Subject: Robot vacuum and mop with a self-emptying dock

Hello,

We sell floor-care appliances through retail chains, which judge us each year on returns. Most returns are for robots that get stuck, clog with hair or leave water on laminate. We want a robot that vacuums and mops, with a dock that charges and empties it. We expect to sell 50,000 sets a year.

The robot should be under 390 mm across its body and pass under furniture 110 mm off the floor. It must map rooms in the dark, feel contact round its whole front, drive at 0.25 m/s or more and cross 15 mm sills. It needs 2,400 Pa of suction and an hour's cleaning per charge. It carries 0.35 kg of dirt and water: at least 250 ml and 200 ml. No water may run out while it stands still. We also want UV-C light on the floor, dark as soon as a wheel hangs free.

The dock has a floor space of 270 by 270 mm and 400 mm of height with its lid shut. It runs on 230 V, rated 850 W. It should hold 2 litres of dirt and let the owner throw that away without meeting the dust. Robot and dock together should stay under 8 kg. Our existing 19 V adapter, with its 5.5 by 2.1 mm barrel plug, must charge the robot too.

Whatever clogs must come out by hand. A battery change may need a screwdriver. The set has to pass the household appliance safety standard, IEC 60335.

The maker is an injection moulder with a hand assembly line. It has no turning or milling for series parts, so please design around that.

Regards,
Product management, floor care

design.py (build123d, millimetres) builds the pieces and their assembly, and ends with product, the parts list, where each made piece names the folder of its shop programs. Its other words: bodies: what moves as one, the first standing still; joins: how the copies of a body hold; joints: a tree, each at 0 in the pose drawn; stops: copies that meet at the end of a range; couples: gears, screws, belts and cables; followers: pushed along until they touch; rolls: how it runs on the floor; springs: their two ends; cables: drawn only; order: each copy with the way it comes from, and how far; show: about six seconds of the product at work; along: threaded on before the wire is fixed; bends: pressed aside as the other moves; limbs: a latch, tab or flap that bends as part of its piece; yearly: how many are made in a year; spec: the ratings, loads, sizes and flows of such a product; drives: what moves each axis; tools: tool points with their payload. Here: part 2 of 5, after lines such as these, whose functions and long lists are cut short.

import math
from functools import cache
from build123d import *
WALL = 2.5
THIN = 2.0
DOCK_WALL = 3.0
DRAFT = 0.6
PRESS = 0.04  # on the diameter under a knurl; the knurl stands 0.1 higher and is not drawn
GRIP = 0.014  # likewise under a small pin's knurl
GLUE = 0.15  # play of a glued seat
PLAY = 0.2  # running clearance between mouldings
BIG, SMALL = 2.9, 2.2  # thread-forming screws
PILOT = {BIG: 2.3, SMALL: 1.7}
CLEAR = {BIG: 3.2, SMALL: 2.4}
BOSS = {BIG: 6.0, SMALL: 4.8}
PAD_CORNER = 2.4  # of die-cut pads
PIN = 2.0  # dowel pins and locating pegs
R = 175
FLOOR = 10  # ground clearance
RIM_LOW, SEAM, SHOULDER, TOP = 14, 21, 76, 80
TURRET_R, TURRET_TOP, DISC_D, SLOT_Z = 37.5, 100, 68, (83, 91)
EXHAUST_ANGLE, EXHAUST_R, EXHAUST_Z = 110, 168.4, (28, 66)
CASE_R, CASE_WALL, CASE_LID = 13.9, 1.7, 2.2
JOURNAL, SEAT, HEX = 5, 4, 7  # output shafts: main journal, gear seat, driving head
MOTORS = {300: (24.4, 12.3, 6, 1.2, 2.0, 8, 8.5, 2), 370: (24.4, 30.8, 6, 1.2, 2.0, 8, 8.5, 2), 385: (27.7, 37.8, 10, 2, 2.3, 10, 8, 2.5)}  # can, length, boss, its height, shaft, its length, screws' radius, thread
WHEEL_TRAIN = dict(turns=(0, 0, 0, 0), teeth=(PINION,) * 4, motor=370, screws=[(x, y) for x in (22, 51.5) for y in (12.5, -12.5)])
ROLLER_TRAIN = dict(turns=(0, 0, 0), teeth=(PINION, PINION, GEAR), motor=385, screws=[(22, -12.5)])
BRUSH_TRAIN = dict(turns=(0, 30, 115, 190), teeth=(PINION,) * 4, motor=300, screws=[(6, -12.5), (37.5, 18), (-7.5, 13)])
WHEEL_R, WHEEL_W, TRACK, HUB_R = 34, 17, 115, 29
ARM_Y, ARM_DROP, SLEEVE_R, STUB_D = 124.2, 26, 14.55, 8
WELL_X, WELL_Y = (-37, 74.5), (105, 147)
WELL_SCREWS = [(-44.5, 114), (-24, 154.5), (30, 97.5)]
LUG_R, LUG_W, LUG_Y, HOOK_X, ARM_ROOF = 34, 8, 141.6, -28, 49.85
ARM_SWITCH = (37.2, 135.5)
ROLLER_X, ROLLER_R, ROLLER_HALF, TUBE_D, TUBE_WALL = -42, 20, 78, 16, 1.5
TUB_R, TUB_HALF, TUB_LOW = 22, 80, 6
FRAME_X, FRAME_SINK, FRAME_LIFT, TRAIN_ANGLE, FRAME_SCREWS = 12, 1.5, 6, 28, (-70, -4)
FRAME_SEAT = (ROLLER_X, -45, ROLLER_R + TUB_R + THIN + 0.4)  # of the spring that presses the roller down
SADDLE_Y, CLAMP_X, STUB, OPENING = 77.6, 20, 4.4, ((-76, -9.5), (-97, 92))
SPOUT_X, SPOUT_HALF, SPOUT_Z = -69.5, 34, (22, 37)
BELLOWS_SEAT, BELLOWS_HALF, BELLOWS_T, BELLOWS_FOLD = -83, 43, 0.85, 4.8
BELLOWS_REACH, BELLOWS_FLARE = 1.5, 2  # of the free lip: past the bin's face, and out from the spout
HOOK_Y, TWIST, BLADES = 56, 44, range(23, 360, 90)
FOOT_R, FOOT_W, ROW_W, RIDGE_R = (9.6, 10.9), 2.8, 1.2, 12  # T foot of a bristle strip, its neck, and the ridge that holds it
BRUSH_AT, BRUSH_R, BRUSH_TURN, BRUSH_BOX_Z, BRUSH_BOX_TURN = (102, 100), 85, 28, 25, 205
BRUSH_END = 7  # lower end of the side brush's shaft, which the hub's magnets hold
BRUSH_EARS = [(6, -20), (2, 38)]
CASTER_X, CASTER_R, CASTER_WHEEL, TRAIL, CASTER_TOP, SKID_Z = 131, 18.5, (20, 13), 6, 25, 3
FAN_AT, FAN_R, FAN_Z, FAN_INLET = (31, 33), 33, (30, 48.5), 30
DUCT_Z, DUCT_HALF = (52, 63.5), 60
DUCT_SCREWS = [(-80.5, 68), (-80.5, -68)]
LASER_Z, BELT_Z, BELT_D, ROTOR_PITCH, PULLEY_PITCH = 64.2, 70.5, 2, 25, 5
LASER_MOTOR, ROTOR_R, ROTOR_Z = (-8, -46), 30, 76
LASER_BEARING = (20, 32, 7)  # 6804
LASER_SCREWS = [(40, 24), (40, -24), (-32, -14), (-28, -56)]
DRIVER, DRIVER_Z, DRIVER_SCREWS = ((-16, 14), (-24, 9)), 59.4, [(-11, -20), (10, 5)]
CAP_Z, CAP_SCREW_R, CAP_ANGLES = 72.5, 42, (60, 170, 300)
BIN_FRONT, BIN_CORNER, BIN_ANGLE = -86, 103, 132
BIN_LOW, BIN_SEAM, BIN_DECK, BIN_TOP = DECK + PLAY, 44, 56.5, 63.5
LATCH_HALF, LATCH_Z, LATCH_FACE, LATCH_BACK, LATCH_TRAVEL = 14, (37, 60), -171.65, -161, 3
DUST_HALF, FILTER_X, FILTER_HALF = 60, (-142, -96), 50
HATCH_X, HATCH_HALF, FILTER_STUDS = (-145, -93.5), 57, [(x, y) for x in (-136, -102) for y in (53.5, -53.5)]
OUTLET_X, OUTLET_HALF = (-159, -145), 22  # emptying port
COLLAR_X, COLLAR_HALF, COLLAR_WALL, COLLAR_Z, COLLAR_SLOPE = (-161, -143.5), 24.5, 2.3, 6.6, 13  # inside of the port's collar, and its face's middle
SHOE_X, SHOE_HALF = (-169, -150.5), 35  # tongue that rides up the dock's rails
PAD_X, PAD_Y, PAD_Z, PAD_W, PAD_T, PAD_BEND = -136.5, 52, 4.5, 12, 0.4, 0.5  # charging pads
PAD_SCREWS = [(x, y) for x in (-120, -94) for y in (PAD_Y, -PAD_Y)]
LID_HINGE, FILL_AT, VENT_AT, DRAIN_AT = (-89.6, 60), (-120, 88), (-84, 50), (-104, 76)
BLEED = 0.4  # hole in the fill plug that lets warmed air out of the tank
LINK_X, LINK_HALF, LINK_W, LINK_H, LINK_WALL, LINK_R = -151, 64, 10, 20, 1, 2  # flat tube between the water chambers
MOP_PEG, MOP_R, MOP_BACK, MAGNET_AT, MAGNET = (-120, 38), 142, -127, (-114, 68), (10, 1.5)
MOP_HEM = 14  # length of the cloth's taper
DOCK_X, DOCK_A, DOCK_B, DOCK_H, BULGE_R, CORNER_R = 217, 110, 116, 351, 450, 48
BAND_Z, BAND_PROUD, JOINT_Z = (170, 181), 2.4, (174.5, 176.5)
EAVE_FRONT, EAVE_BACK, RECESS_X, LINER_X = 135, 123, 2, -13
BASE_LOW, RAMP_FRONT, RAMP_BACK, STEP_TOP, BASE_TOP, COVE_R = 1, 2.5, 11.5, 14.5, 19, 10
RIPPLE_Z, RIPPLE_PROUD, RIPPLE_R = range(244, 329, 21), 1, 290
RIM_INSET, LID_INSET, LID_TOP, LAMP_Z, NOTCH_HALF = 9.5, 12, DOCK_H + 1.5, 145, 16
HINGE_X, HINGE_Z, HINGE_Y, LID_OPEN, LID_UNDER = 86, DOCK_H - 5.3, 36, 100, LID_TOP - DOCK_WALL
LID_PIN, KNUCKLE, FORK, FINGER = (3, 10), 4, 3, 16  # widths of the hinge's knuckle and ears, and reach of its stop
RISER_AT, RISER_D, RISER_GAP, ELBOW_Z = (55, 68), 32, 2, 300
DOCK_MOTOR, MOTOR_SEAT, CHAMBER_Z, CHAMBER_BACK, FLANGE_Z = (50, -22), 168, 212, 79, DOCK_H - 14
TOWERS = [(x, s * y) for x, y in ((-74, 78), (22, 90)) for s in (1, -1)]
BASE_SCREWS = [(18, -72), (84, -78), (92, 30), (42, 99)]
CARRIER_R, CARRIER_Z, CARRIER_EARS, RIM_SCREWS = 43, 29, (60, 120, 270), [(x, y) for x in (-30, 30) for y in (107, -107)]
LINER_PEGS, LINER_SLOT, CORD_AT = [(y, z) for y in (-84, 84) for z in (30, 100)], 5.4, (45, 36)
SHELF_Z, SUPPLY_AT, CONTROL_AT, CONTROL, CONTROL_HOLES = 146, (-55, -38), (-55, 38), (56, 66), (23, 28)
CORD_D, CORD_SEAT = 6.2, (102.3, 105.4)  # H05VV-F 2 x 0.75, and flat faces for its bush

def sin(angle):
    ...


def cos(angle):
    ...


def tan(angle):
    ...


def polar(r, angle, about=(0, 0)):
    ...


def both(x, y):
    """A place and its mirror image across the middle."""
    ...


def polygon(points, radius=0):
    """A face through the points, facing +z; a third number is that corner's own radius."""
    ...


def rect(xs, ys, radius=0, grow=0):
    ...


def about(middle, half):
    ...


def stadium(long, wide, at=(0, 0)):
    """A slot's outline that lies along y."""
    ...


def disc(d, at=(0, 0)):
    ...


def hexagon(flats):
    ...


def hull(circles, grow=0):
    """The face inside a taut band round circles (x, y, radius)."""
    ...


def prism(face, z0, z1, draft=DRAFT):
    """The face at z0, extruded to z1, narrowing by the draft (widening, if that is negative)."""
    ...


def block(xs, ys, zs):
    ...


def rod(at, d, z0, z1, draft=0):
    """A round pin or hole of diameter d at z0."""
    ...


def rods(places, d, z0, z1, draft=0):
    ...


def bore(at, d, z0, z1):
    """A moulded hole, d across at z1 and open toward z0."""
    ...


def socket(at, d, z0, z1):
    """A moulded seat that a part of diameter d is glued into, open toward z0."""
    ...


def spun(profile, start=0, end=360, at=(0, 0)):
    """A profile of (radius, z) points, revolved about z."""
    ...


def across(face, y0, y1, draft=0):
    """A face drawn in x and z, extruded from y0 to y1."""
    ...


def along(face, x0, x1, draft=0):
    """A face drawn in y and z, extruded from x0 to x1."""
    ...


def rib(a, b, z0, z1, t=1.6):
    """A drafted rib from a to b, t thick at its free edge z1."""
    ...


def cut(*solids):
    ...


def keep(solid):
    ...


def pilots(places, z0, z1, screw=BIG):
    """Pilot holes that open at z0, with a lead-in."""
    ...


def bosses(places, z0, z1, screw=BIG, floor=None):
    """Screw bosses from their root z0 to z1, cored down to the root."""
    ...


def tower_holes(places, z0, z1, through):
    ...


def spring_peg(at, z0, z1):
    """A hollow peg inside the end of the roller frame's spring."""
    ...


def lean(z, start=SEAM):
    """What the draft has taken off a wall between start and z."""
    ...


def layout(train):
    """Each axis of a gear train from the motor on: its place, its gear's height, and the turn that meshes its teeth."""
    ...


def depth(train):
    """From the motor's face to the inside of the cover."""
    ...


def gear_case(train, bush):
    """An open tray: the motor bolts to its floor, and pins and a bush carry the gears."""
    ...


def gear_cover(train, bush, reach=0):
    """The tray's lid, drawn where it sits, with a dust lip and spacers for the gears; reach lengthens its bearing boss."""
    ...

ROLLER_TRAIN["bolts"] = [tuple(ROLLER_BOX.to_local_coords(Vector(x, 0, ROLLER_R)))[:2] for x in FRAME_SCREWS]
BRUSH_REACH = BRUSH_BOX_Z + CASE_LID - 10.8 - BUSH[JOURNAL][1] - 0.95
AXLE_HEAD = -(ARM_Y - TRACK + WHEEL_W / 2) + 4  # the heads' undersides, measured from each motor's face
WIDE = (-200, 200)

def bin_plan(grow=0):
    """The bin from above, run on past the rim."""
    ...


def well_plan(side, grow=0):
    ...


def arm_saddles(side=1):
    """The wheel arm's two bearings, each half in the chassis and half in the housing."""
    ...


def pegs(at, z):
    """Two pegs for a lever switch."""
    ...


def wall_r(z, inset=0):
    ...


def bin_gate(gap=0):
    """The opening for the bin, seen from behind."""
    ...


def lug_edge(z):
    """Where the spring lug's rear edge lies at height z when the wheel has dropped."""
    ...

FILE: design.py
def make_left_wheel_case():
    """The gear case is the swinging arm: it turns on the sleeve round its motor."""
    with BuildPart() as p:
        gear_case(WHEEL_TRAIN, JOURNAL)
        end, top = WELL_Y[0] - WALL - ARM_Y - 0.6, depth(WHEEL_TRAIN)
        add([rod((0, 0), 2 * SLEEVE_R, 0, end, DRAFT), rib((13, 0), (18, 0), 0, WELL_Y[0] + 0.45 - ARM_Y, 1.6)])
        cut(bore((0, 0), MOTORS[370][0] + PLAY, end, 0))
        add(prism(polygon([(-LUG_W - 1, 10.5), (-LUG_W / 2, 13.4), (LUG_W / 2, 13.4), (LUG_W / 2, LUG_R + 3.5, 1), (-LUG_W / 2, LUG_R + 3.5, 3)]), top - 2.4, top, 0))
        cut(rod((1, LUG_R), 2.2, top - 3, top))
    return p.part


def make_right_wheel_case():
    return mirror(make_left_wheel_case(), Plane.XZ)


def make_wheel_cover():
    with BuildPart() as p:
        gear_cover(WHEEL_TRAIN, SEAT)
        face, shoulder = depth(WHEEL_TRAIN) + CASE_LID, WELL_Y[1] - ARM_Y - 0.25
        add([rod((0, 0), 11, face, shoulder), rod((0, 0), STUB_D, shoulder, shoulder + 2.9)])
        cut(bore((0, 0), 4.6, shoulder + 3, face))
    return p.part


def fender(inset):
    """The wheel housing's outside, or with an inset the room in it."""
    low = prism(well_plan(1, WALL - inset), WHEEL_R, ARM_ROOF + WALL - inset)
    arch = across(disc(2 * (WHEEL_R + 1.4 + WALL - inset), (0, WHEEL_R)), 90, 140) & prism(rect((-50, 50), (WELL_Y[0] - WALL + inset, ARM_Y + 0.8 + WALL - inset)), WHEEL_R, TOP)
    return low + arch


def make_left_wheel_housing():
    with BuildPart() as p:
        roof = ARM_ROOF + WALL
        add(fender(0))
        add([prism(hull([(*at, 4.2), (*foot, 4.2 - 0.01)]), WHEEL_R, WHEEL_R + WALL, 0) for at, foot in zip(WELL_SCREWS, [(WELL_X[0], WELL_SCREWS[0][1]), (WELL_SCREWS[1][0], WELL_Y[1]), (WELL_SCREWS[2][0], WELL_Y[0])])])
        cut(fender(WALL), *rods(WELL_SCREWS, CLEAR[BIG], WHEEL_R, WHEEL_R + WALL))
        cut(prism(polygon([(lug_edge(roof), WELL_Y[0] + 0.3), (WELL_X[1] - 0.3, WELL_Y[0] + 0.3, 3.5), (WELL_X[1] - 0.3, WELL_Y[1] - 0.3, 3.5), (lug_edge(roof), WELL_Y[1] - 0.3)]), ARM_ROOF, roof, 0))
        cut(*arm_saddles())
        # Post for the spring's hook, and pegs for the drop switch
        add([rib((HOOK_X - 3.7, LUG_Y), (HOOK_X - 0.16, LUG_Y), roof - 0.3, WHEEL_R + LUG_R + 4, 3), rib((HOOK_X - 11, LUG_Y), (HOOK_X - 2, LUG_Y), roof - 0.3, WHEEL_R + LUG_R - 1.5, 2)])
        pegs(ARM_SWITCH, roof)
    return p.part


def make_right_wheel_housing():
    return mirror(make_left_wheel_housing(), Plane.XZ)


def hub_rim():
    """The hub's outside, with six keys for the tyre."""
    face = disc(2 * HUB_R) + [Rot(0, 0, a) * rect((HUB_R - 1, HUB_R + 1), about(0, 1.2)) for a in range(0, 360, 60)]
    return prism(face, 0, WHEEL_W / 2) + prism(face, 0, -WHEEL_W / 2)


HUB_SEAT = AXLE_HEAD + ARM_Y - TRACK


def hub_bore():
    """It grips the axle next to the gear case; the hexagon grips at the other end."""
    return bore((0, 0), JOURNAL - PRESS, HUB_SEAT, ARM_Y - TRACK)


def make_wheel_hub():
    with BuildPart() as p:
        half, head = WHEEL_W / 2, HUB_SEAT
        add(hub_rim())
        cut(*(rod((0, 0), 2 * (HUB_R - THIN), s * 1.1, s * half, -DRAFT) for s in (1, -1)))
        add([rod((0, 0), 9, ARM_Y - TRACK - PLAY, 0, -DRAFT), rod((0, 0), 11.4, head - 3, 0, -DRAFT)])
        add([Rot(0, 0, a) * rib((4, 0), (HUB_R - 1, 0), 0, half - 2, 1.2) for a in range(30, 360, 60)])
        cut(prism(hexagon(HEX - PRESS), head - 3, head, 0), hub_bore())
    return p.part


def make_tyre():
    """Two staggered rows of lugs."""
    with BuildPart() as p:
        for s, start in ((1, 0), (-1, 9)):
            lugs = [polar(r, start + a + da) for a in range(0, 360, 18) for r, da in ((WHEEL_R - 2, -6.5), (WHEEL_R, -5), (WHEEL_R + 0.001, 0), (WHEEL_R, 5), (WHEEL_R - 2, 6.5))]
            add(prism(polygon(lugs), 0, s * WHEEL_W / 2))
        cut(hub_rim())
    return p.part


# ---------------------------------------------------------------- caster
def make_caster_fork():
    """Its cheeks are skids: they take a sill from the chassis' bevel and hand it to the wheel 4 above the floor."""
    with BuildPart() as p:
        top, cheek = CASTER_TOP - 0.7, CASTER_WHEEL[1] / 2 + 0.3
        add(spun([(0, CASTER_TOP), (4, CASTER_TOP), (4, top), (CASTER_R - 0.2, top, 2), (CASTER_R, 13), (CASTER_R - 1.8, 13), (CASTER_R - 2, top - THIN), (0, top - THIN)]))
        for s in (1, -1):
            plate = across(polygon([(-14.8, top - 1), (14.8, top - 1), (15.2, 13), (15.1, FLOOR + 0.5), (-TRAIL + 5, SKID_Z, 3), (-TRAIL - 3, SKID_Z, 3), (-15.1, FLOOR + 0.5), (-15.2, 13)]), 0, s * 12)
            add(plate & prism(rect((-20, 20), (s * cheek, s * (cheek + 2.3))), top, SKID_Z - 0.5))
        cut(rod((0, 0), SEAT + PLAY, top - THIN, CASTER_TOP), across(disc(PIN - PRESS, (-TRAIL, CASTER_WHEEL[0] / 2)), -12, 12))
    return p.part


def make_caster_wheel():
    with BuildPart() as p:
        r, half = CASTER_WHEEL[0] / 2, CASTER_WHEEL[1] / 2
        side = [(r - 1.5, half), (r - 3, half), (r - 2.6, 1), (2.9, 1), (2.7, half), (PIN / 2 + 0.17, half)]
        add(spun([(r, 0), (r - 0.3, half / 2), *side, (PIN / 2 + 0.1, 0), *((x, -z) for x, z in side[::-1]), (r - 0.3, -half / 2)]))
    return p.part


STEM = [(0, -1.4), (3.2, -1.4), (3.5, -1.1), (3.5, 0), (SEAT / 2, 0), (SEAT / 2, 11.4), (SEAT / 2 - 0.4, 11.8), (0, 11.8)]


def make_caster_stem():
    with BuildPart() as p:
        add(spun(STEM))
    return p.part


# ---------------------------------------------------------------- roller
def tub(wall):
    """The roller's tub: its outside with a wall, its room without."""
    plan = rect(about(ROLLER_X, TUB_R + wall), about(0, TUB_HALF + wall))
    vault = across(disc(2 * (TUB_R + wall), (ROLLER_X, ROLLER_R)), -90, 90) & prism(rect((-90, 0), about(0, TUB_HALF + wall)), ROLLER_R, 50)
    return vault + prism(plan, ROLLER_R, TUB_LOW, DRAFT if wall else -DRAFT)


def spout_room():
    return along(rect(about(0, SPOUT_HALF), SPOUT_Z, 2), SPOUT_X, ROLLER_X - 8, DRAFT)


def frame_arches():
    """Notches for the drive shaft and the end cap, open downward."""
    return [across(hull([(ROLLER_X, ROLLER_R, r), (ROLLER_X, -30, r + 0.6)]), 0, s * (TUB_HALF + THIN + 1)) for r, s in ((4.6, -1), (ROLLER_R + 0.4, 1))]


def frame_pilots():
    return [across(disc(PILOT[SMALL] + 0.06, (x, ROLLER_R)), -TUB_HALF - THIN, -TUB_HALF + 6, DRAFT) for x in FRAME_SCREWS]


def make_roller_frame():
    with BuildPart() as p:
        end, front = TUB_HALF + THIN, ROLLER_X + TUB_R
        add([tub(THIN), prism(rect((SPOUT_X, ROLLER_X), about(0, SPOUT_HALF + THIN)), ROLLER_R, SPOUT_Z[1] + THIN)])
        for s in (1, -1):
            add([across(rect((front + 0.5, FRAME_X + 3.5), about(ROLLER_R, 3), 1), s * (end - 2.6), s * end), across(disc(STUB, (FRAME_X, ROLLER_R)), s * (SADDLE_Y - 3), s * TUB_HALF)])
        # Catches for the guard's hooks, each between two cheeks
        for way, y in ((way, y) for way in (1, -1) for y in (HOOK_Y, -HOOK_Y)):
            add(block((ROLLER_X + way * (TUB_R + 1), ROLLER_X + way * (TUB_R + THIN + 1.2)), about(y, 7), (ROLLER_R, ROLLER_R + 2)))
            add([block((ROLLER_X + way * (TUB_R + 1), ROLLER_X + way * (TUB_R + THIN + 3)), about(y + s * 6.9, 0.8), (ROLLER_R, ROLLER_R + 2.9)) for s in (1, -1)])
        add([across(disc(BOSS[SMALL], (x, ROLLER_R)), -end, -TUB_HALF + 7) for x in FRAME_SCREWS])
        add(block((FRAME_SCREWS[0], ROLLER_X - TUB_R - 1), (-end, -TUB_HALF + 7), about(ROLLER_R, 1)))
        add(rod(FRAME_SEAT[:2], 10, FRAME_SEAT[2] - 1.4, FRAME_SEAT[2]))
        spring_peg(FRAME_SEAT[:2], FRAME_SEAT[2], FRAME_SEAT[2] + 2.8)
        # Rib that stops the frame's rise against the fan duct
        rise = (DUCT_Z[0] - ROLLER_R - (FRAME_X - ROLLER_X + 0.8) * sin(FRAME_LIFT)) / cos(FRAME_LIFT)
        add(rib((ROLLER_X, 10), (ROLLER_X, 40), ROLLER_R + TUB_R + 1, ROLLER_R + rise))
        cut(tub(0), spout_room(), *frame_arches(), *frame_pilots())
    return p.part


def make_pivot_clamp():
    with BuildPart() as p:
        add([prism(rect((FRAME_X - CLAMP_X - 5, 3.5), about(0, 1.7)), 0, THIN, 0), rod((0, 0), 3.4 + 0.01, 0, THIN), prism(rect((-3.5, 3.5), about(0, 3), 1.5), 0, THIN, 0)])
        add(across(disc(STUB + 4, (FRAME_X - CLAMP_X, 0)), -2, 2) & prism(rect((-20, 0), about(0, 1.7)), 0, 5))
        cut(across(disc(STUB + PLAY, (FRAME_X - CLAMP_X, 0)), -4, 4), rod((0, 0), CLEAR[SMALL], 0, THIN))
    return p.part


def make_roller_gear_case():
    with BuildPart() as p:
        gear_case(ROLLER_TRAIN, JOURNAL)
    return p.part


def make_roller_gear_cover():
    with BuildPart() as p:
        gear_cover(ROLLER_TRAIN, SEAT)
    return p.part


def make_roller_tube():
    with BuildPart() as p:
        Cylinder(TUBE_D / 2, 2 * ROLLER_HALF)
        Hole(TUBE_D / 2 - TUBE_WALL)
    return p.part


def plug():
    """A spigot that is cemented into the roller's tube, which begins at z = 0; its flange shuts the bristle strips in."""
    add([rod((0, 0), 2 * RIDGE_R, -1.3, 0), rod((0, 0), TUBE_D - 2 * TUBE_WALL - GLUE, 0, 8, DRAFT)])


def make_drive_plug():
    with BuildPart() as p:
        plug()
        cut(prism(hexagon(HEX + 0.15), 4.4, -1.3, -DRAFT), bore((0, 0), 9, 8, 6.2))
    return p.part


def make_idle_plug():
    with BuildPart() as p:
        plug()
        cut(spun([(3, 0.7), (4.6, 0.7), (4.7, 8), (2.9, 8)]), rod((0, 0), 3 - 2 * GRIP, -1.3, 5))
    return p.part


def helix(face):
    """A section swept from the roller's middle to one end."""
    return Solid.extrude_linear_with_rotation(face, (0, 0, 0), (0, 0, ROLLER_HALF), TWIST)


def chevron(face):
    """A section swept along the roller in a V."""
    half = helix(face)
    return half + half.mirror(Plane.XY)


def row_section(top, wide):
    """A bristle strip's T foot and what stands on it, up to the radius top."""
    half = [(FOOT_R[0], FOOT_W / 2), (FOOT_R[1], FOOT_W / 2), (FOOT_R[1], ROW_W / 2), (RIDGE_R + 0.5, ROW_W / 2), (top, wide / 2)]
    return polygon(half + [(r, -y) for r, y in half[::-1]])


def make_roller_sleeve():
    """Four rubber blades, and between them four ridges with a T groove."""
    with BuildPart() as p:
        add(rod((0, 0), TUBE_D + 3, -ROLLER_HALF, ROLLER_HALF))
        blade = chevron(polygon([(TUBE_D / 2 + 0.5, -0.9), (ROLLER_R - 0.02, -0.5), (ROLLER_R - 0.02, 0.5), (TUBE_D / 2 + 0.5, 0.9)]))
        ridge = chevron(polygon([(TUBE_D / 2 + 0.5, -3), (RIDGE_R, -2.4), (RIDGE_R, 2.4), (TUBE_D / 2 + 0.5, 3)]))
        groove = chevron(row_section(RIDGE_R + 1, ROW_W))
        add([Rot(0, 0, a + turn) * feature for a in BLADES for feature, turn in ((blade, 0), (ridge, 45))])
        cut(rod((0, 0), TUBE_D - 0.4, -ROLLER_HALF, ROLLER_HALF), *(Rot(0, 0, a + 45) * groove for a in BLADES))
    return p.part


def make_bristle_row():
    """Twisted as it lies in the groove; it is sold straight."""
    with BuildPart() as p:
        add(helix(row_section(ROLLER_R - 0.05, 1.6)))
    return p.part


def make_mirrored_row():
    return mirror(make_bristle_row(), Plane.XY)


def make_roller_cap():
    """Closes the tub's open end and carries the bearing; y is down in the robot."""
    with BuildPart() as p:
        r = ROLLER_R + 0.25
        add(prism(hull([(0, 0, r), (0, 50, r + 0.5)]) & rect((-30, 30), (-30, ROLLER_R - TUB_LOW)), 0, THIN, 0))
        add(rod((0, 0), 10.6, THIN, 4.8))
        cut(rod((0, 0), 7 + GLUE, 0, 3), rod((0, 0), 5.4, 3, 3.4))
    return p.part


GUARD_Z = TUB_LOW - WALL
CATCH_X, CATCH_Z = TUB_R + THIN + 1.35, ROLLER_R + 1.9


def guard_windows(top=CATCH_Z):
    """Openings under the barbs, up to their undersides."""
    return [prism(rect((ROLLER_X + way * (CATCH_X - 1.6), ROLLER_X + way * CATCH_X), about(y, 6.2)), top, GUARD_Z, -DRAFT) for way in (1, -1) for y in (HOOK_Y, -HOOK_Y)]


def make_roller_guard():
    """Each barb lets go over a 45 degree ramp, at about 10 N."""
    with BuildPart() as p:
        end = TUB_HALF + THIN
        add(across(polygon([(ROLLER_X - 30, TUB_LOW), (ROLLER_X + 30, TUB_LOW), (ROLLER_X + 30, TUB_LOW - 1), (ROLLER_X + 27, GUARD_Z), (ROLLER_X - 30, GUARD_Z)]), -end, end + 4))
        cut(prism(rect(about(ROLLER_X, 16), about(0, ROLLER_HALF + 1), 2), 0, TUB_LOW, 0))
        hook = [(CATCH_X - 0.2, TUB_LOW), (CATCH_X + 1.7, TUB_LOW), (CATCH_X + 1.3, CATCH_Z + 3.6), (CATCH_X + 0.3, CATCH_Z + 3.6), (CATCH_X - 0.75, CATCH_Z + 1.2), (CATCH_X - 0.75, CATCH_Z + 0.75), (CATCH_X, CATCH_Z), (CATCH_X - 0.2, CATCH_Z - 0.2)]
        for y in (HOOK_Y, -HOOK_Y):
            add([across(polygon([(ROLLER_X + way * x, z) for x, z in hook]), y - 7, y + 7) & prism(rect((-90, 0), about(y, 6)), TUB_LOW, 30) for way in (1, -1)])
        cut(*guard_windows())
        add(rib((ROLLER_X - 14, end + 1.1), (ROLLER_X + 14, end + 1.1), TUB_LOW - 0.3, TUB_LOW + 6, 1.8))
    return p.part


LIP = [(0, GUARD_Z), (-5, GUARD_Z), (-5, GUARD_Z - 1), (-1.6, GUARD_Z - 1), (-3, 0.2), (-2, 0.2)]


def make_guard_lip():
    with BuildPart() as p:
        add(across(polygon(LIP), -ROLLER_HALF, ROLLER_HALF))
    return p.part


DUCT_SEAL = (2 * DUST_HALF - 1, BIN_TOP - THIN - BIN_DECK + 0.2, 4, 4)  # opening's length and width, rim, thickness
MOUTH_SEAL = (2 * COLLAR_HALF + 1, COLLAR_X[1] - COLLAR_X[0] + 1, 4, 2)
SEAL_CORNERS = (4, 2)


def gasket(long, wide, rim, t):
    with BuildPart() as p:
        with BuildSketch():
            RectangleRounded(long + 2 * rim, wide + 2 * rim, SEAL_CORNERS[0])
            RectangleRounded(long, wide, SEAL_CORNERS[1], mode=Mode.SUBTRACT)
        extrude(amount=t)
    return p.part


def bellows_skin(grow=0):
    """The room in the bellows, or grown, its outside: cuff, fold, neck and lip, each as its x and how far it stands off the spout."""
    stations = [(SPOUT_X + 3.1, -0.3), (SPOUT_X - 0.8, -0.3), (SPOUT_X - 6, BELLOWS_FOLD), (BELLOWS_SEAT + 2.5, -1), (BELLOWS_SEAT - THIN, -1), (BIN_FRONT - BELLOWS_REACH, BELLOWS_FLARE)]
    outlines = [Plane.YZ.offset(x) * rect(about(0, SPOUT_HALF + THIN + off + grow), (SPOUT_Z[0] - THIN - off - grow, SPOUT_Z[1] + THIN + off + grow), 0.6 + max(off, 0) + grow) for x, off in stations]
    return Solid.make_loft([outline.outer_wire() for outline in outlines], ruled=True)


def make_spout_seal():
    """A bellows: its cuff follows the floating spout, its flange sits in the bay's wall, and its lip, drawn free, bends outward against the bin."""
    with BuildPart() as p:
        add(bellows_skin(BELLOWS_T / cos(50)))
        add(along(rect(about(0, BELLOWS_HALF), about(sum(SPOUT_Z) / 2, 15), 2), BELLOWS_SEAT + 0.25, BELLOWS_SEAT - THIN + 0.25))
        cut(bellows_skin())
    return p.part


def make_duct_seal():
    return gasket(*DUCT_SEAL)


def make_mouth_seal():
    return gasket(*MOUTH_SEAL)


# ---------------------------------------------------------------- side brush
def make_brush_gear_case():
    with BuildPart() as p:
        gear_case(BRUSH_TRAIN, SEAT)
    return p.part


def make_brush_gear_cover():
    with BuildPart() as p:
        top = depth(BRUSH_TRAIN)
        add([prism(hull([(*at, 4.2), (*near[0], 6)]), top, top + CASE_LID, 0) for at, near in zip(BRUSH_EARS, (layout(BRUSH_TRAIN)[1], layout(BRUSH_TRAIN)[-1]))])
        gear_cover(BRUSH_TRAIN, JOURNAL, BRUSH_REACH)
        cut(*rods(BRUSH_EARS, CLEAR[BIG], top, top + CASE_LID))
    return p.part


TUFT_Z, TUFT_ANGLES = (4.8, 6.8), (0, 120, 240)


def make_brush_hub():
    """Two magnets under the shaft's end hold it, and it pulls off by hand; the ledge over them takes that pull."""
    with BuildPart() as p:
        low = BRUSH_END - 2 * MAGNET[1]
        add(spun([(0, low), (6.5, low), (6.8, TUFT_Z[0]), (9, TUFT_Z[0]), (11, TUFT_Z[1]), (11, 8), (6, 8), (5.8, FLOOR - 0.3), (0, FLOOR - 0.3)]))
        add([Rot(0, 0, a) * prism(rect((9, 20), about(0, 2.2), 0.5), TUFT_Z[1], 8, 0) for a in TUFT_ANGLES])
        cut(prism(hexagon(HEX + PLAY), BRUSH_END, FLOOR, 0), rod((0, 0), MAGNET[0] + GLUE, 0, BRUSH_END), *(Rot(0, 0, a) * block((7, 12), about(0, 1.5), TUFT_Z) for a in TUFT_ANGLES))
    return p.part


def make_brush_tuft():
    with BuildPart() as p:
        add(across(polygon([(7, TUFT_Z[1]), (20, TUFT_Z[1]), (BRUSH_R, 0.8), (BRUSH_R, 0), (20, TUFT_Z[0] + 0.4), (7, TUFT_Z[0] + 0.4)]), -5, 5))
        keep(prism(polygon([(7, -1.45), (20, -1.45), (BRUSH_R, -3.5), (BRUSH_R, 3.5), (20, 1.45), (7, 1.45)]), 0, FLOOR, 0))
    return p.part


# ---------------------------------------------------------------- fan duct
DUCT_MOUTH = BIN_FRONT + 2.6  # squeezes the seal by a third


def duct_plan(inset=0, mouth=DUCT_MOUTH):
    """From the bin's outlet to the fan's eye."""
    half, (x, y), r = DUCT_HALF + 1.5 - inset, FAN_AT, FAN_INLET / 2 + 5 - inset
    return polygon([(mouth, -half), (-72 - inset / 2, -half, 4), (-22 - inset / 2, y - r, 30), (x + r, y - r, r - 0.5), (x + r, y + r, r - 0.5), (-10, y + r, 30), (-60, half, 30), (mouth, half)])


def make_fan_duct():
    with BuildPart() as p:
        floor, top = DUCT_Z[0] + 1.6, DUCT_Z[1] - 1.5
        add(prism(duct_plan(), DUCT_Z[0], top))
        add([prism(rect((DUCT_MOUTH + 0.1, x + 4), (y * 0.88, y * 1.06), 1.5), DUCT_Z[0], DUCT_Z[0] + THIN, 0) for x, y in DUCT_SCREWS])
        cut(prism(duct_plan(2, -100), floor, top, -DRAFT), rod(FAN_AT, FAN_INLET, DUCT_Z[0], top), *rods(DUCT_SCREWS, CLEAR[BIG], DUCT_Z[0], floor + 1))
        add(block((DUCT_MOUTH + 0.06, DUCT_MOUTH + 1.6), about(0, DUCT_HALF), (floor - 0.3, BIN_DECK - 0.2)))  # sill behind the seal
        add(rib((BELLOWS_SEAT + 1.1, -SPOUT_HALF - 3), (BELLOWS_SEAT + 1.1, SPOUT_HALF + 3), DUCT_Z[0] + 0.3, SPOUT_Z[1] + 4, 1.4))  # tongue that shuts the bellows' seat
    return p.part


def make_duct_lid():
    with BuildPart() as p:
        top = DUCT_Z[1] - 1.5
        add(prism(duct_plan(0.1), top, DUCT_Z[1], 0))
        add(prism(duct_plan(2.05, -80), top - 0.8, top, 0) - prism(duct_plan(3.2, -90), top - 0.8, top, 0))
    return p.part


def ring(outer, inner, t):
    with BuildPart() as p:
        with BuildSketch():
            Circle(outer / 2)
            Circle(inner / 2, mode=Mode.SUBTRACT)
        extrude(amount=t)
    return p.part


FAN_SEAL, MOTOR_SEAL, MOTOR_RING = (FAN_INLET + 10, FAN_INLET, 5), (70, 46, 8), (82, 66.5, 4)


def make_fan_seal():
    return ring(*FAN_SEAL)


def pad(long, wide, t):
    with BuildPart() as p:
        with BuildSketch():
            RectangleRounded(long, wide, PAD_CORNER)
        extrude(amount=t)
    return p.part


EXHAUST_FOAM, FILTER_FOAM, FILTER_MESH, DOCK_FOAM, BATTERY_PAD = (61, EXHAUST_Z[1] - EXHAUST_Z[0], 4), (42.7, 96.7, 2), (42.7, 96.7, 0.5), (44, 60, 6), (30, 100, 1)
FLAP, INLET_FLAP = (22.5, 48, 1.5), (21, 72, 0.5)


def make_exhaust_foam():
    return pad(*EXHAUST_FOAM)


def make_battery_pad():
    return pad(*BATTERY_PAD)


# ---------------------------------------------------------------- laser unit, about its own axis
BASE_FACE = LASER_Z + THIN
RACE_Z = BASE_FACE + 0.8
CAP_SCREWS = [polar(CAP_SCREW_R, a) for a in CAP_ANGLES]
HEAD_SCREWS, HEAD_Z, LENS_Z, LENS_Y = both(-14, 12), ROTOR_Z + THIN + 5, 87.5, 12


def make_laser_base():
    with BuildPart() as p:
        add(prism(hull([(*at, 5.5) for at in LASER_SCREWS + CAP_SCREWS] + [(*LASER_MOTOR, 14)]), LASER_Z, BASE_FACE, 0))
        add([rod((0, 0), 23, BASE_FACE, RACE_Z), rod((0, 0), LASER_BEARING[0] - GLUE / 2, RACE_Z, RACE_Z + LASER_BEARING[2] - 0.5, DRAFT)])
        cut(socket((0, 0), 16, ROTOR_Z, BASE_FACE), rod((0, 0), 6, LASER_Z, BASE_FACE))
        add([spun([(19.8, BASE_FACE), (21.2, BASE_FACE), (21.2, BASE_FACE + 2.9), (19.8, BASE_FACE + 2.9)], a, a + (12 if a else 6)) for a in range(0, 360, 24)])  # teeth that give the angle; the narrow one is its zero
        bosses(CAP_SCREWS, BASE_FACE, CAP_Z, SMALL, LASER_Z + 1)
        bosses(DRIVER_SCREWS, LASER_Z, DRIVER_Z + 1.2, SMALL, BASE_FACE)
        cut(*rods(LASER_SCREWS, CLEAR[BIG], LASER_Z, BASE_FACE), rod(LASER_MOTOR, MOTORS[300][2] + 0.1, LASER_Z, BASE_FACE))
        cut(*rods([(LASER_MOTOR[0] + s * MOTORS[300][6], LASER_MOTOR[1]) for s in (1, -1)], 2.3, LASER_Z, BASE_FACE))
    return p.part


def belt_groove(pitch):
    return Pos(0, 0, BELT_Z) * Solid.make_torus(pitch + 0.1, BELT_D / 2 + 0.1)


def make_laser_rotor():
    with BuildPart() as p:
        outer = LASER_BEARING[1] / 2
        add(rod((0, 0), 2 * ROTOR_R - 2 * GLUE, ROTOR_Z, ROTOR_Z + THIN))
        add(spun([(ROTOR_PITCH - 2.4, ROTOR_Z), (ROTOR_PITCH + 0.1, ROTOR_Z), (ROTOR_PITCH + 0.1, BELT_Z - 2.3), (ROTOR_PITCH - 2.25, BELT_Z - 2.3)]))
        add(rod((0, 0), 2 * outer + 4, ROTOR_Z, RACE_Z, DRAFT))
        cut(socket((0, 0), 2 * outer, RACE_Z, RACE_Z + LASER_BEARING[2]), rod((0, 0), 2 * outer - 2.4, RACE_Z + 1, ROTOR_Z), belt_groove(ROTOR_PITCH))
        cut(rod((0, 0), 5, ROTOR_Z, ROTOR_Z + THIN), rod((-20.4, 0), 3.6, ROTOR_Z, ROTOR_Z + THIN))
        bosses(HEAD_SCREWS, ROTOR_Z + THIN, HEAD_Z, SMALL, ROTOR_Z + 1)
    return p.part

def make_laser_pulley():
    with BuildPart() as p:
        add(rod((0, 0), 2 * PULLEY_PITCH + 0.2, BELT_Z - 1.9, BELT_Z + 1.9))
        cut(belt_groove(PULLEY_PITCH), rod((0, 0), MOTORS[300][4] - PRESS, BELT_Z - 2, BELT_Z + 2))
    return p.part


def lens_holes():
    return [along(disc(8, (y, LENS_Z)), 20, 70) for y in (LENS_Y, -LENS_Y)]


def make_laser_hood():
    with BuildPart() as p:
        top = TURRET_TOP - 4
        add(spun([(0, top), (ROTOR_R + 1.5, top, 1.5), (ROTOR_R + 1.8, ROTOR_Z), (ROTOR_R, ROTOR_Z), (ROTOR_R, ROTOR_Z + THIN), (ROTOR_R - 0.6, ROTOR_Z + THIN), (ROTOR_R - 0.8, top - 1.8), (0, top - 1.8)]))
        cut(*lens_holes())
    return p.part


def scan_slots(reach=70):
    """The three slots between the cap's posts, as they are drawn out to the front, the sides and the rear."""
    r, half = (SLOT_Z[1] - SLOT_Z[0]) / 2 - 0.05, TURRET_R * sin(57)
    front = [along(polygon([(s * 2, z, r) for z in SLOT_Z] + [(s * 26, z) for z in SLOT_Z[::-1]]), 20, reach) for s in (1, -1)]
    sides = [across(polygon([(TURRET_R * cos(117), z, r) for z in SLOT_Z] + [(29, z) for z in SLOT_Z[::-1]]), s * 20, s * reach) for s in (1, -1)]
    return front, sides[:1], sides[1:], [along(rect(about(0, half), SLOT_Z, r), -reach, -12) - block((TURRET_R * cos(117) + 0.5, 0), WIDE, WIDE)]


def cap_room():
    return spun([(0, CAP_Z), (TURRET_R - THIN, CAP_Z), (TURRET_R - THIN - 0.3, TURRET_TOP - 4), (TURRET_R - 3.5, TURRET_TOP - 2.6), (0, TURRET_TOP - 2.6)])


def make_turret_cap():
    with BuildPart() as p:
        add(spun([(0, CAP_Z), (TURRET_R, CAP_Z), (TURRET_R - 0.3, TURRET_TOP - 3, 2), (DISC_D / 2 + 1, TURRET_TOP), (DISC_D / 2 + 0.1, TURRET_TOP), (DISC_D / 2 + 0.1, TURRET_TOP - 0.5), (0, TURRET_TOP - 0.5)]))
        add([Rot(0, 0, a) * prism(rect((30, CAP_SCREW_R + 3.6), about(0, 5.5), 2), CAP_Z, CAP_Z + THIN, 0) for a in CAP_ANGLES])
        cut(cap_room(), *rods(CAP_SCREWS, CLEAR[SMALL], CAP_Z, CAP_Z + THIN))
        for slots in scan_slots():
            cut(*slots)
    return p.part


def make_cap_disc():
    with BuildPart() as p:
        Cylinder(DISC_D / 2, 0.5, align=(Align.CENTER, Align.CENTER, Align.MIN))
    return p.part


# ---------------------------------------------------------------- bin, water tank and mop
BIN_R = wall_r(BIN_SEAM)
LATCH_SPRING = (-166.5, BIN_LOW + THIN, LATCH_Z[0] - 2)


def bin_outline(inset=0):
    return (bin_plan(-inset) & disc(2 * (BIN_R - inset))).face()


def bin_chambers():
    """At the seam: dust in the middle, water in both wings, and the latch's shaft."""
    inside = bin_outline(THIN)
    dust = (inside & rect(WIDE, about(0, DUST_HALF))) - rect((-200, LATCH_BACK + THIN), about(0, LATCH_HALF + THIN))
    return dust, [inside & rect(WIDE, (s * (DUST_HALF + THIN), s * 200)) for s in (1, -1)], inside & rect((-200, LATCH_BACK), about(0, LATCH_HALF + 0.3))


def bevel(lift):
    return spun([(0, BIN_LOW + lift), (160, BIN_LOW + lift), (R + 1, RIM_LOW + 0.8 + lift), (R + 1, TOP), (0, TOP)])


def latch_window():
    half = LATCH_HALF - 1
    return along(polygon([(-half + 0.2, LATCH_Z[0], 3), (half - 0.2, LATCH_Z[0], 3), (half, BIN_SEAM), (half - 0.3, LATCH_Z[1], 3), (0.3 - half, LATCH_Z[1], 3), (-half, BIN_SEAM)]), -180, -170)


def bin_inlet():
    return along(rect(about(0, SPOUT_HALF - 1), (SPOUT_Z[0] + 2, SPOUT_Z[1]), 2), BIN_FRONT - 4, BIN_FRONT + 40)


def bin_outlet():
    return prism(rect(OUTLET_X, about(0, OUTLET_HALF), 3), BIN_LOW, BIN_LOW + THIN, 0)


def link_notches():
    half, high = (LINK_W + GLUE) / 2, (LINK_H + GLUE) / 2
    side = [(half, -high, LINK_R), (half + high * tan(DRAFT), 0, 0), (half, high, LINK_R)]
    return across(polygon([(LINK_X + s * x, BIN_SEAM + s * z, r) for s in (1, -1) for x, z, r in side]), -LINK_HALF, LINK_HALF)


def make_water_link():
    """Joins the two water chambers across the dust chamber: both fill from one plug and share the pump's air. It stands on edge, so that air flows back over the water."""
    with BuildPart() as p:
        with BuildSketch():
            RectangleRounded(LINK_W, LINK_H, LINK_R)
            RectangleRounded(LINK_W - 2 * LINK_WALL, LINK_H - 2 * LINK_WALL, LINK_R - LINK_WALL, mode=Mode.SUBTRACT)
        extrude(amount=2 * LINK_HALF)
    return p.part


def make_bin_body():
    with BuildPart() as p:
        floor = BIN_LOW + THIN
        add(prism(bin_outline(), BIN_SEAM, BIN_LOW))
        keep(bevel(0) + block(WIDE, about(0, DUST_HALF + 1), (BIN_LOW, TOP)))
        dust, wings, shaft = bin_chambers()
        cut(prism(dust, BIN_SEAM, floor), prism(shaft, BIN_SEAM, floor), *(prism(wing, BIN_SEAM, floor) & bevel(THIN) for wing in wings))
        add([rod((LATCH_SPRING[0], 0), 4, floor + 3, floor - 0.3, -DRAFT), *(rib((LATCH_BACK - 5, y), (LATCH_BACK + 0.8, y), floor - 0.3, LATCH_SPRING[2] - LATCH_TRAVEL, 1.3) for y in (9, -9))])
        cut(latch_window(), bin_inlet(), link_notches(), bin_outlet())
        # A seat and two ports for each drain valve, and blind bosses for the charging pads
        cut(*rods(both(*DRAIN_AT), 2, BIN_LOW, floor), *rods([(x, y + off) for x, y in both(*DRAIN_AT) for off in (2.6, -2.6)], 1.5, BIN_LOW, floor))
        add(rods(PAD_SCREWS, BOSS[SMALL], BIN_LOW + 8.5, floor - 0.3, -DRAFT))
        pilots(PAD_SCREWS, BIN_LOW, BIN_LOW + 7, SMALL)
    return p.part


@cache
def bin_top_body():
    rim = prism((bin_outline() - disc(2 * (BIN_R - 2.5))).face(), BIN_SEAM, BIN_TOP)
    hump = prism((bin_outline() & rect((-200, LATCH_BACK + THIN + 0.3), about(0, LATCH_HALF + THIN + 0.6))).face(), BIN_SEAM, BIN_TOP)
    return (prism(bin_outline(), BIN_SEAM, BIN_DECK) + rim + hump) & bin_gate()


def filter_plan(grow=0):
    return rect(FILTER_X, about(0, FILTER_HALF), 4, grow)


def hatch_plan(grow=0):
    """The opening over the dust chamber, which the filter shuts."""
    return rect(HATCH_X, about(0, HATCH_HALF), 4, grow)


def hinge_holes(d):
    return [across(disc(d, LID_HINGE), s * (DUST_HALF - 2), s * 160) for s in (1, -1)]


def vent_hole():
    return along(disc(3.4, VENT_AT), BIN_FRONT - 4, BIN_FRONT + 40)


def make_bin_top():
    with BuildPart() as p:
        add(bin_top_body())
        dust, wings, shaft = bin_chambers()
        cut(*(prism(room, BIN_SEAM, BIN_DECK - THIN) for room in (dust, *wings)), prism(shaft, BIN_SEAM, BIN_TOP - THIN))
        cut(prism(hatch_plan(), BIN_DECK - THIN, BIN_DECK, 0))
        add([prism(rect(about(LID_HINGE[0], 3), (s * (DUST_HALF + 1.8), s * (DUST_HALF + 4.6))), LID_HINGE[1] + 3, BIN_DECK - 0.3, -DRAFT) for s in (1, -1)])
        cut(latch_window(), link_notches(), block((LATCH_FACE - 0.25, LATCH_FACE + 4.9), about(0, 6.3), (BIN_TOP - THIN, TOP)), rod(FILL_AT, 14, BIN_DECK - THIN, BIN_DECK), vent_hole(), *hinge_holes(PIN - GRIP))
    return p.part


def bin_lid_body(inset=0):
    half = DUST_HALF + 1.5 - inset
    return prism(polygon([(LID_HINGE[0] + 4 + 9 * inset, -half), (LID_HINGE[0] + 4 + 9 * inset, half), (-150 + inset, half, 8 - inset), (-150 + inset, -half, 8 - inset)]), BIN_DECK, BIN_TOP - inset)


def make_bin_lid():
    """It carries the filter, so that it opens the dust chamber for tipping out. Its hollow leads the filtered air forward to the fan duct."""
    with BuildPart() as p:
        add(bin_lid_body())
        cut(bin_lid_body(THIN))
        keep(across(disc(2 * (BIN_TOP - LID_HINGE[1]), LID_HINGE) + rect((-160, LID_HINGE[0]), (BIN_DECK, BIN_TOP)), -70, 70))
        add([rib((FILTER_X[0] - 1, y), (FILTER_X[1] + 1, y), BIN_TOP - 1, BIN_DECK + 0.2, 1.2) for y in (15.5, -15.5)])  # hold the filter down against the suction
        add(rods(FILTER_STUDS, 4.2, BIN_DECK, BIN_TOP - 1, -DRAFT) + rods(FILTER_STUDS, 3, BIN_DECK, BIN_DECK - THIN - 0.5))
        add(block((-154, -149), about(0, 12), (BIN_TOP - THIN, BIN_TOP)))  # finger tab
        cut(*hinge_holes(PIN + PLAY))
    return p.part


FILTER_Z = BIN_SEAM + THIN


def make_filter_frame():
    """Soft: it is pushed onto the lid's studs, and its rim is squeezed into the hatch, which seals it and keeps the lid shut."""
    with BuildPart() as p:
        add([prism(filter_plan(0.25), FILTER_Z, BIN_DECK, -DRAFT), prism(hatch_plan(0.2), BIN_DECK - THIN, BIN_DECK, 0)])
        cut(prism(filter_plan(-1.6), FILTER_Z + 1.2, BIN_DECK, -DRAFT))
        cut(*(prism(rect((FILTER_X[0] + 4.5, FILTER_X[1] - 4.5), about(y, 14), 2), FILTER_Z, FILTER_Z + 2, 0) for y in (-31, 0, 31)))
        cut(*rods(FILTER_STUDS, 2.6, FILTER_Z, BIN_DECK))
    return p.part


def make_filter_foam():
    return pad(*FILTER_FOAM)


def make_filter_mesh():
    return pad(*FILTER_MESH)


def make_bin_latch():
    """A finger pocket with a hook on top; z points forward in the robot, y up."""
    with BuildPart() as p:
        deep, low, top = LATCH_BACK - 0.4 - LATCH_FACE, LATCH_SPRING[2], BIN_TOP - THIN
        add(prism(rect(about(0, LATCH_HALF - 0.2), (low, top), 1), 0, deep))
        cut(prism(rect(about(0, LATCH_HALF - 2.2), (low + 2.4, top - 2), 2), 0, deep - 1.8))
        add(along(polygon([(top - 1, 0), (BIN_TOP + 2.8, 0), (BIN_TOP + 2.8, 1), (BIN_TOP + 0.2, 4.4), (top - 1, 4.4)]), -7, 7) & prism(rect(about(0, 6), WIDE), 0, 5))
    return p.part


def make_fill_plug():
    with BuildPart() as p:
        add(spun([(0, 1.8), (10, 1.8, 0.8), (10, 0), (7.25, 0), (7.25, -2.1), (7.6, -2.6), (6.4, -4), (5, -4), (5, 0), (0, 0)]))
        add(prism(rect((8, 17), about(0, 4), 2), 0, 1.8, 0))
        cut(rod((0, 0), BLEED, 0, 1.8))
    return p.part


PLATE_Z = BIN_LOW - 2.8
FLAP_X = COLLAR_X[0] + 0.5 + FLAP[0] / 2
DRIPS = [(DRAIN_AT[0], y) for y in (-36, 0, 36)]
COLLAR = Pos(sum(COLLAR_X) / 2, 0, COLLAR_Z) * Rot(0, COLLAR_SLOPE, 0)  # its face, which meets the dock's seal without rubbing over it


def make_water_plate():
    """Its groove joins both drain valves and feeds the drip holes. At the rear it traps the emptying flap, and ends in the tongue that lifts and centres the tail in the dock."""
    with BuildPart() as p:
        side = [(BIN_FRONT - 1, 94), (-126, 94), (SHOE_X[1], PAD_Y + 9), (SHOE_X[1], SHOE_HALF), (SHOE_X[0], SHOE_HALF)]
        add(prism(polygon(side + [(x, -y) for x, y in side[::-1]], 3), PLATE_Z, BIN_LOW, 0))
        cut(prism(stadium(2 * DRAIN_AT[1] + 5, 5, (DRAIN_AT[0], 0)), BIN_LOW - 1.2, BIN_LOW, 0), *rods(both(*DRAIN_AT), 10, BIN_LOW - 1.8, BIN_LOW), *rods(DRIPS, 1.2, PLATE_Z, BIN_LOW))
        port = lambda grow: rect(COLLAR_X, about(0, COLLAR_HALF), PAD_CORNER, grow)
        add(prism(port(COLLAR_WALL), PLATE_Z, 2) - COLLAR * block(WIDE, WIDE, (-20, 0)))
        cut(prism(rect(about(FLAP_X, FLAP[0] / 2), about(0, FLAP[1] / 2), PAD_CORNER, 0.4), BIN_LOW - FLAP[2] + 0.25, BIN_LOW, 0), prism(port(0), PLATE_Z, BIN_LOW, 0), prism(port(0), PLATE_Z, 2, -DRAFT))
        # Skids ahead of the collar, and ribs inside the charging pads
        front, low = COLLAR_X[1] + COLLAR_WALL - 0.5, COLLAR_Z - (COLLAR_X[1] + COLLAR_WALL - sum(COLLAR_X) / 2) * tan(COLLAR_SLOPE)
        fins = [(polygon([(front, PLATE_Z), (front, low + 0.3), (MOP_BACK - 2, PLATE_Z)]), y) for y in (15, -15)]
        filling = polygon([(PAD_X - 11.6, PLATE_Z), (PAD_X - 4.2, PAD_Z + PAD_T + 0.05), (PAD_X + 3.5, PAD_Z + PAD_T + 0.05), (PAD_X + 6, PLATE_Z)])
        fins += [(filling, y + off) for y in (PAD_Y, -PAD_Y) for off in (3, -3)]
        add([across(face, y - 2, y + 2) & prism(rect(WIDE, about(y, 0.9)), PLATE_Z, 2) for face, y in fins])
        cut(*rods(both(*MOP_PEG), 4, PLATE_Z, BIN_LOW), *rods(PAD_SCREWS, CLEAR[SMALL], PLATE_Z, BIN_LOW), *rods(both(*MAGNET_AT), MAGNET[0] + GLUE, PLATE_Z, PLATE_Z + MAGNET[1]))
    return p.part


def make_emptying_flap():
    """48 wide, it swings down through the collar (49) into the dock's mouth (49.4)."""
    return pad(*FLAP)


def make_inlet_flap():
    """It hangs over the inlet from its upper edge; the air lifts it, and it keeps the dirt in when the fan stops."""
    return pad(*INLET_FLAP)


MOP_Z, MOP_STUDS = 4.4, both(-96, 78) + both(-108, 22) + both(-96, 58)


def mop_plan(inset=0):
    return (rect((MOP_BACK + inset, BIN_FRONT - 2 - inset), about(0, 94 - inset)) & disc(2 * (MOP_R - inset))).face()


def make_mop_plate():
    with BuildPart() as p:
        add(prism(mop_plan(), MOP_Z, PLATE_Z))
        cut(prism(mop_plan(1.8), MOP_Z + THIN, PLATE_Z, -DRAFT))
        add(rods(both(*MOP_PEG), 3.7, BIN_LOW - 0.4, MOP_Z + 1, -DRAFT))  # take the drag
        add(rods(both(*MAGNET_AT), MAGNET[0] + 2.6, PLATE_Z, MOP_Z + 1, -DRAFT))
        cut(*rods(both(*MAGNET_AT), MAGNET[0] + GLUE, PLATE_Z - MAGNET[1], PLATE_Z), *rods(both(*MAGNET_AT), MAGNET[0] - 1.6, PLATE_Z, MOP_Z, -DRAFT))
        cut(*rods(DRIPS, 8, MOP_Z, PLATE_Z), *rods(MOP_STUDS, 5, MOP_Z, PLATE_Z), *(block(WIDE, about(y, PAD_W / 2 + 0.4), (PLATE_Z - PAD_T - PLAY, PLATE_Z)) for y in (PAD_Y, -PAD_Y)))
    return p.part


def make_mop_cloth():
    """Drawn as the floor squeezes it, 1 thinner than it is sold. Its rear hem is tapered, and rides up the dock's plate."""
    with BuildPart() as p:
        add(prism(mop_plan(), 0, MOP_Z, 0))
        cut(across(polygon([(MOP_BACK, 0), (MOP_BACK + MOP_HEM, 0), (MOP_BACK, MOP_Z - 0.8)]), *WIDE))
        add([spun([(0, MOP_Z), (2.5, MOP_Z), (2.5, MOP_Z + THIN), (3, MOP_Z + THIN + 0.3), (2, MOP_Z + 3.5), (0, MOP_Z + 3.5)], at=at) for at in MOP_STUDS])
    return p.part


# ---------------------------------------------------------------- dock
@cache
def dock_plan(inset=0):
    """Four bulged sides joined by round corners."""
    front, side, span = (DOCK_A - BULGE_R, 0), (0, DOCK_B - BULGE_R), BULGE_R - CORNER_R
    x = y = 0
    for _ in range(20):
        x, y = front[0] + math.sqrt(span**2 - y**2), side[1] + math.sqrt(span**2 - x**2)
    angles = math.degrees(math.atan2(y, x - front[0])), math.degrees(math.atan2(y - side[1], x))
    a, b, c = (polar(CORNER_R - inset, t, (x, y)) for t in (angles[0], 45, angles[1]))
    flip = lambda at, sx, sy: (sx * at[0], sy * at[1])
    edges = []
    for sx, sy in ((1, 1), (-1, -1)):
        edges += [Edge.make_three_point_arc(*(flip(at, sx, sy) for at in arc)) for arc in ((flip(a, 1, -1), (DOCK_A - inset, 0), a), (a, b, c), (c, (0, DOCK_B - inset), flip(c, -1, 1)), [flip(at, -1, 1) for at in (c, b, a)])]
    return Face(Wire(edges))


def eave(x):
    return EAVE_BACK + (EAVE_FRONT - EAVE_BACK) * (x + 8) / (8 - DOCK_A)


def recess(grow=0):
    """The room under the overhang."""
    return across(polygon([(-150, eave(-150) + grow), (RECESS_X - 1.4 + grow, eave(RECESS_X) + grow, 10 + grow), (RECESS_X + grow, -5), (-150, -5)]), -150, 150)


def dock_posts():
    return [(TOWERS[:2], eave(TOWERS[0][0]) + 0.5, BAND_Z[0]), (TOWERS[2:], BASE_TOP + DOCK_WALL, BAND_Z[0])]


def corners(at, half):
    return [(at[0] + sx * half[0], at[1] + sy * half[1]) for sx in (1, -1) for sy in (1, -1)]


SUPPLY, SUPPLY_HOLES = (50, 66), (21.5, 29.5)
CARRIER_SCREWS = [polar(CARRIER_R + 5, a, DOCK_MOTOR) for a in CARRIER_EARS]
FLOOR_LEAD, WALL_LEAD, LEAD_HOLE, LEAD_RIBS = (14, 60), (56, 50), 10, (48, 72)  # holes that pass the plugs of the contacts' and the beacon's leads, and ribs that keep those leads from the mains


@cache
def lower_room():
    return prism(dock_plan(DOCK_WALL), JOINT_Z[0], BASE_TOP + DOCK_WALL) - recess(DOCK_WALL)


def liner_holes():
    """One round hole locates the liner; the others are slots that point at it, since the two mouldings shrink differently."""
    first, *others = LINER_PEGS
    ways = [math.degrees(math.atan2(z - first[1], y - first[0])) for y, z in others]
    return [disc(4, first), *(Pos(*at) * Rot(0, 0, turn - 90) * stadium(LINER_SLOT, 4) for at, turn in zip(others, ways))]


def front_holes():
    holes = [along(face, -150, RECESS_X + 6) for face in (*liner_holes(), disc(LEAD_HOLE, WALL_LEAD))]
    return holes + [along(disc(3.1, (0, LAMP_Z)), -150, 6 - DOCK_A)]


def rear_holes():
    """Exhaust slots and the cord's hole."""
    return [along(rect(about(y, 13), about(z, 1.5), 1.4), 96, 150) for y in (-46, -16, 14) for z in range(35, 78, 7)] + [along(disc(10.2, CORD_AT), 96, CORD_SEAT[1]) + along(disc(13, CORD_AT), CORD_SEAT[1], 150)]


def make_lower_housing():
    with BuildPart() as p:
        floor = BASE_TOP + DOCK_WALL
        add(prism(dock_plan(), JOINT_Z[0], BASE_LOW))
        cut(lower_room())
        for places, root, end in dock_posts():
            add(rods(places, 9.6, end, root - 1.5, -DRAFT))
        shelf = corners(SUPPLY_AT, SUPPLY_HOLES) + corners(CONTROL_AT, CONTROL_HOLES)
        add([rod(at, BOSS[BIG], SHELF_Z, eave(at[0]) + 1, -DRAFT) for at in shelf] + rods(BASE_SCREWS, BOSS[BIG], floor + 7.5, floor - 1, -DRAFT))
        add(prism(rect((CORD_SEAT[0], CORD_SEAT[1] - 0.8), about(CORD_AT[0], 7.5)), CORD_AT[1] + 8, floor - 1, -DRAFT))
        add([rib((RECESS_X + 1.5, y), (FLOOR_LEAD[0] + 5, y), floor - 1, EAVE_BACK - 12, 1.2) for y in LEAD_RIBS])
        cut(recess(), prism(dock_plan(3.7), BASE_LOW, BASE_TOP))
        for places, root, end in dock_posts():
            tower_holes(places, root, end, True)
        for at in shelf:
            pilots([at], SHELF_Z, eave(at[0]) + DOCK_WALL)
        pilots(BASE_SCREWS, BASE_TOP, floor + 6)
        bosses(CARRIER_SCREWS, floor, CARRIER_Z, floor=floor - 0.6)
        cut(rod(RISER_AT, RISER_D + 6, BASE_TOP, floor), rod(FLOOR_LEAD, LEAD_HOLE, BASE_TOP, floor), *front_holes(), *rear_holes())
    return p.part


def make_band():
    with BuildPart() as p:
        middle = sum(JOINT_Z) / 2
        for end in BAND_Z:
            add(prism(dock_plan(-BAND_PROUD), middle, end, 2))
        chamfer(p.edges().group_by(Axis.Z)[0] + p.edges().group_by(Axis.Z)[-1], 0.6)
        cut(*(prism(dock_plan(-0.15), z, end, -DRAFT) for z, end in zip(JOINT_Z, BAND_Z)), prism(dock_plan(3), *JOINT_Z, 0))
    return p.part


@cache
def upper_body():
    with BuildPart() as p:
        add(prism(dock_plan(), JOINT_Z[1], DOCK_H))
        fillet(p.edges().group_by(Axis.Z)[-1], 2)
    return p.part


def open_lid(face, z):
    """The x at which a face of the lid passes the height z when the lid is open."""
    return HINGE_X + (face - HINGE_Z - (z - HINGE_Z) * cos(LID_OPEN)) / sin(LID_OPEN)


# The open lid leans by two fingers on the chamber's back wall, 16 below the pins. Pushed on, it tips the dock at 5 N, and each pin then carries 32 N in double shear.
LID_TAIL, LID_RELIEF = open_lid(LID_UNDER, FLANGE_Z) - 0.4, open_lid(LID_TOP, DOCK_H) + 0.3  # room for the lid's tail in the flange, and in the rim's corners
FINGER_LOW = HINGE_Z - (HINGE_X - CHAMBER_BACK + lean(HINGE_Z - FINGER, FLANGE_Z) + FINGER * cos(LID_OPEN)) / sin(LID_OPEN)


def finger_scoop():
    return Pos(RIM_INSET - DOCK_A, 0, DOCK_H - 2.8) * Rot(0, 22, 0) * along(hull([(s * (NOTCH_HALF - 8), 12, 12) for s in (1, -1)]), -15, 1)


def make_upper_housing():
    with BuildPart() as p:
        add(upper_body())
        for z in RIPPLE_Z:
            crest = DOCK_B - lean(z, JOINT_Z[1]) + RIPPLE_PROUD
            ripple = Pos(0, crest - RIPPLE_R) * Rot(0, 0, 80) * Solid.revolve(Plane.XZ * disc(20, (RIPPLE_R - 10, z)), 20, Axis.Z)
            add([ripple, Rot(0, 0, 180) * ripple])
        cut(prism(dock_plan(DOCK_WALL), JOINT_Z[1], DOCK_H - WALL))
        add([prism(polygon([(x - 2.4, y - s * 2.3, 2), (x + 2.4, y - s * 2.3, 2), (x + 2.4, y + s * 4.6), (x - 2.4, y + s * 4.6)]), DOCK_H - 1, FLANGE_Z + WALL) for x, y in RIM_SCREWS for s in [math.copysign(1, y)]])
        pilots(RIM_SCREWS, FLANGE_Z + WALL, DOCK_H - WALL, SMALL)
        add(prism(rect((3.5 - DOCK_A, RIM_INSET - 0.1 - DOCK_A), about(0, NOTCH_HALF + 1)), DOCK_H - 1, DOCK_H - WALL - THIN))  # backs the scoop
        cut(prism(dock_plan(RIM_INSET) + rect((70, LID_RELIEF), about(0, 88.5), 0.6), DOCK_H - WALL, DOCK_H, 0))
        cut(finger_scoop())
    return p.part


def lid_plan():
    corner = [(-120, 120), (70, 120), (70, 99), (81, 86), (120, 86)]  # clipped to swing past the rim
    return (dock_plan(LID_INSET) & polygon(corner + [(x, -y) for x, y in corner[::-1]])).face()


def dock_hinge_holes(d, start, end):
    return [across(disc(d, (HINGE_X, HINGE_Z)), s * start, s * end) for s in (1, -1)]


FINGER_BACK = [(HINGE_X + 9.5, LID_UNDER), (HINGE_X + FINGER + 0.1, HINGE_Z + 1)]  # it passes under the rim


def knuckles(face):
    return [across(face, y - KNUCKLE, y + KNUCKLE) & prism(rect(WIDE, about(y, KNUCKLE / 2)), LID_UNDER, FLANGE_Z) for y in (HINGE_Y, -HINGE_Y)]
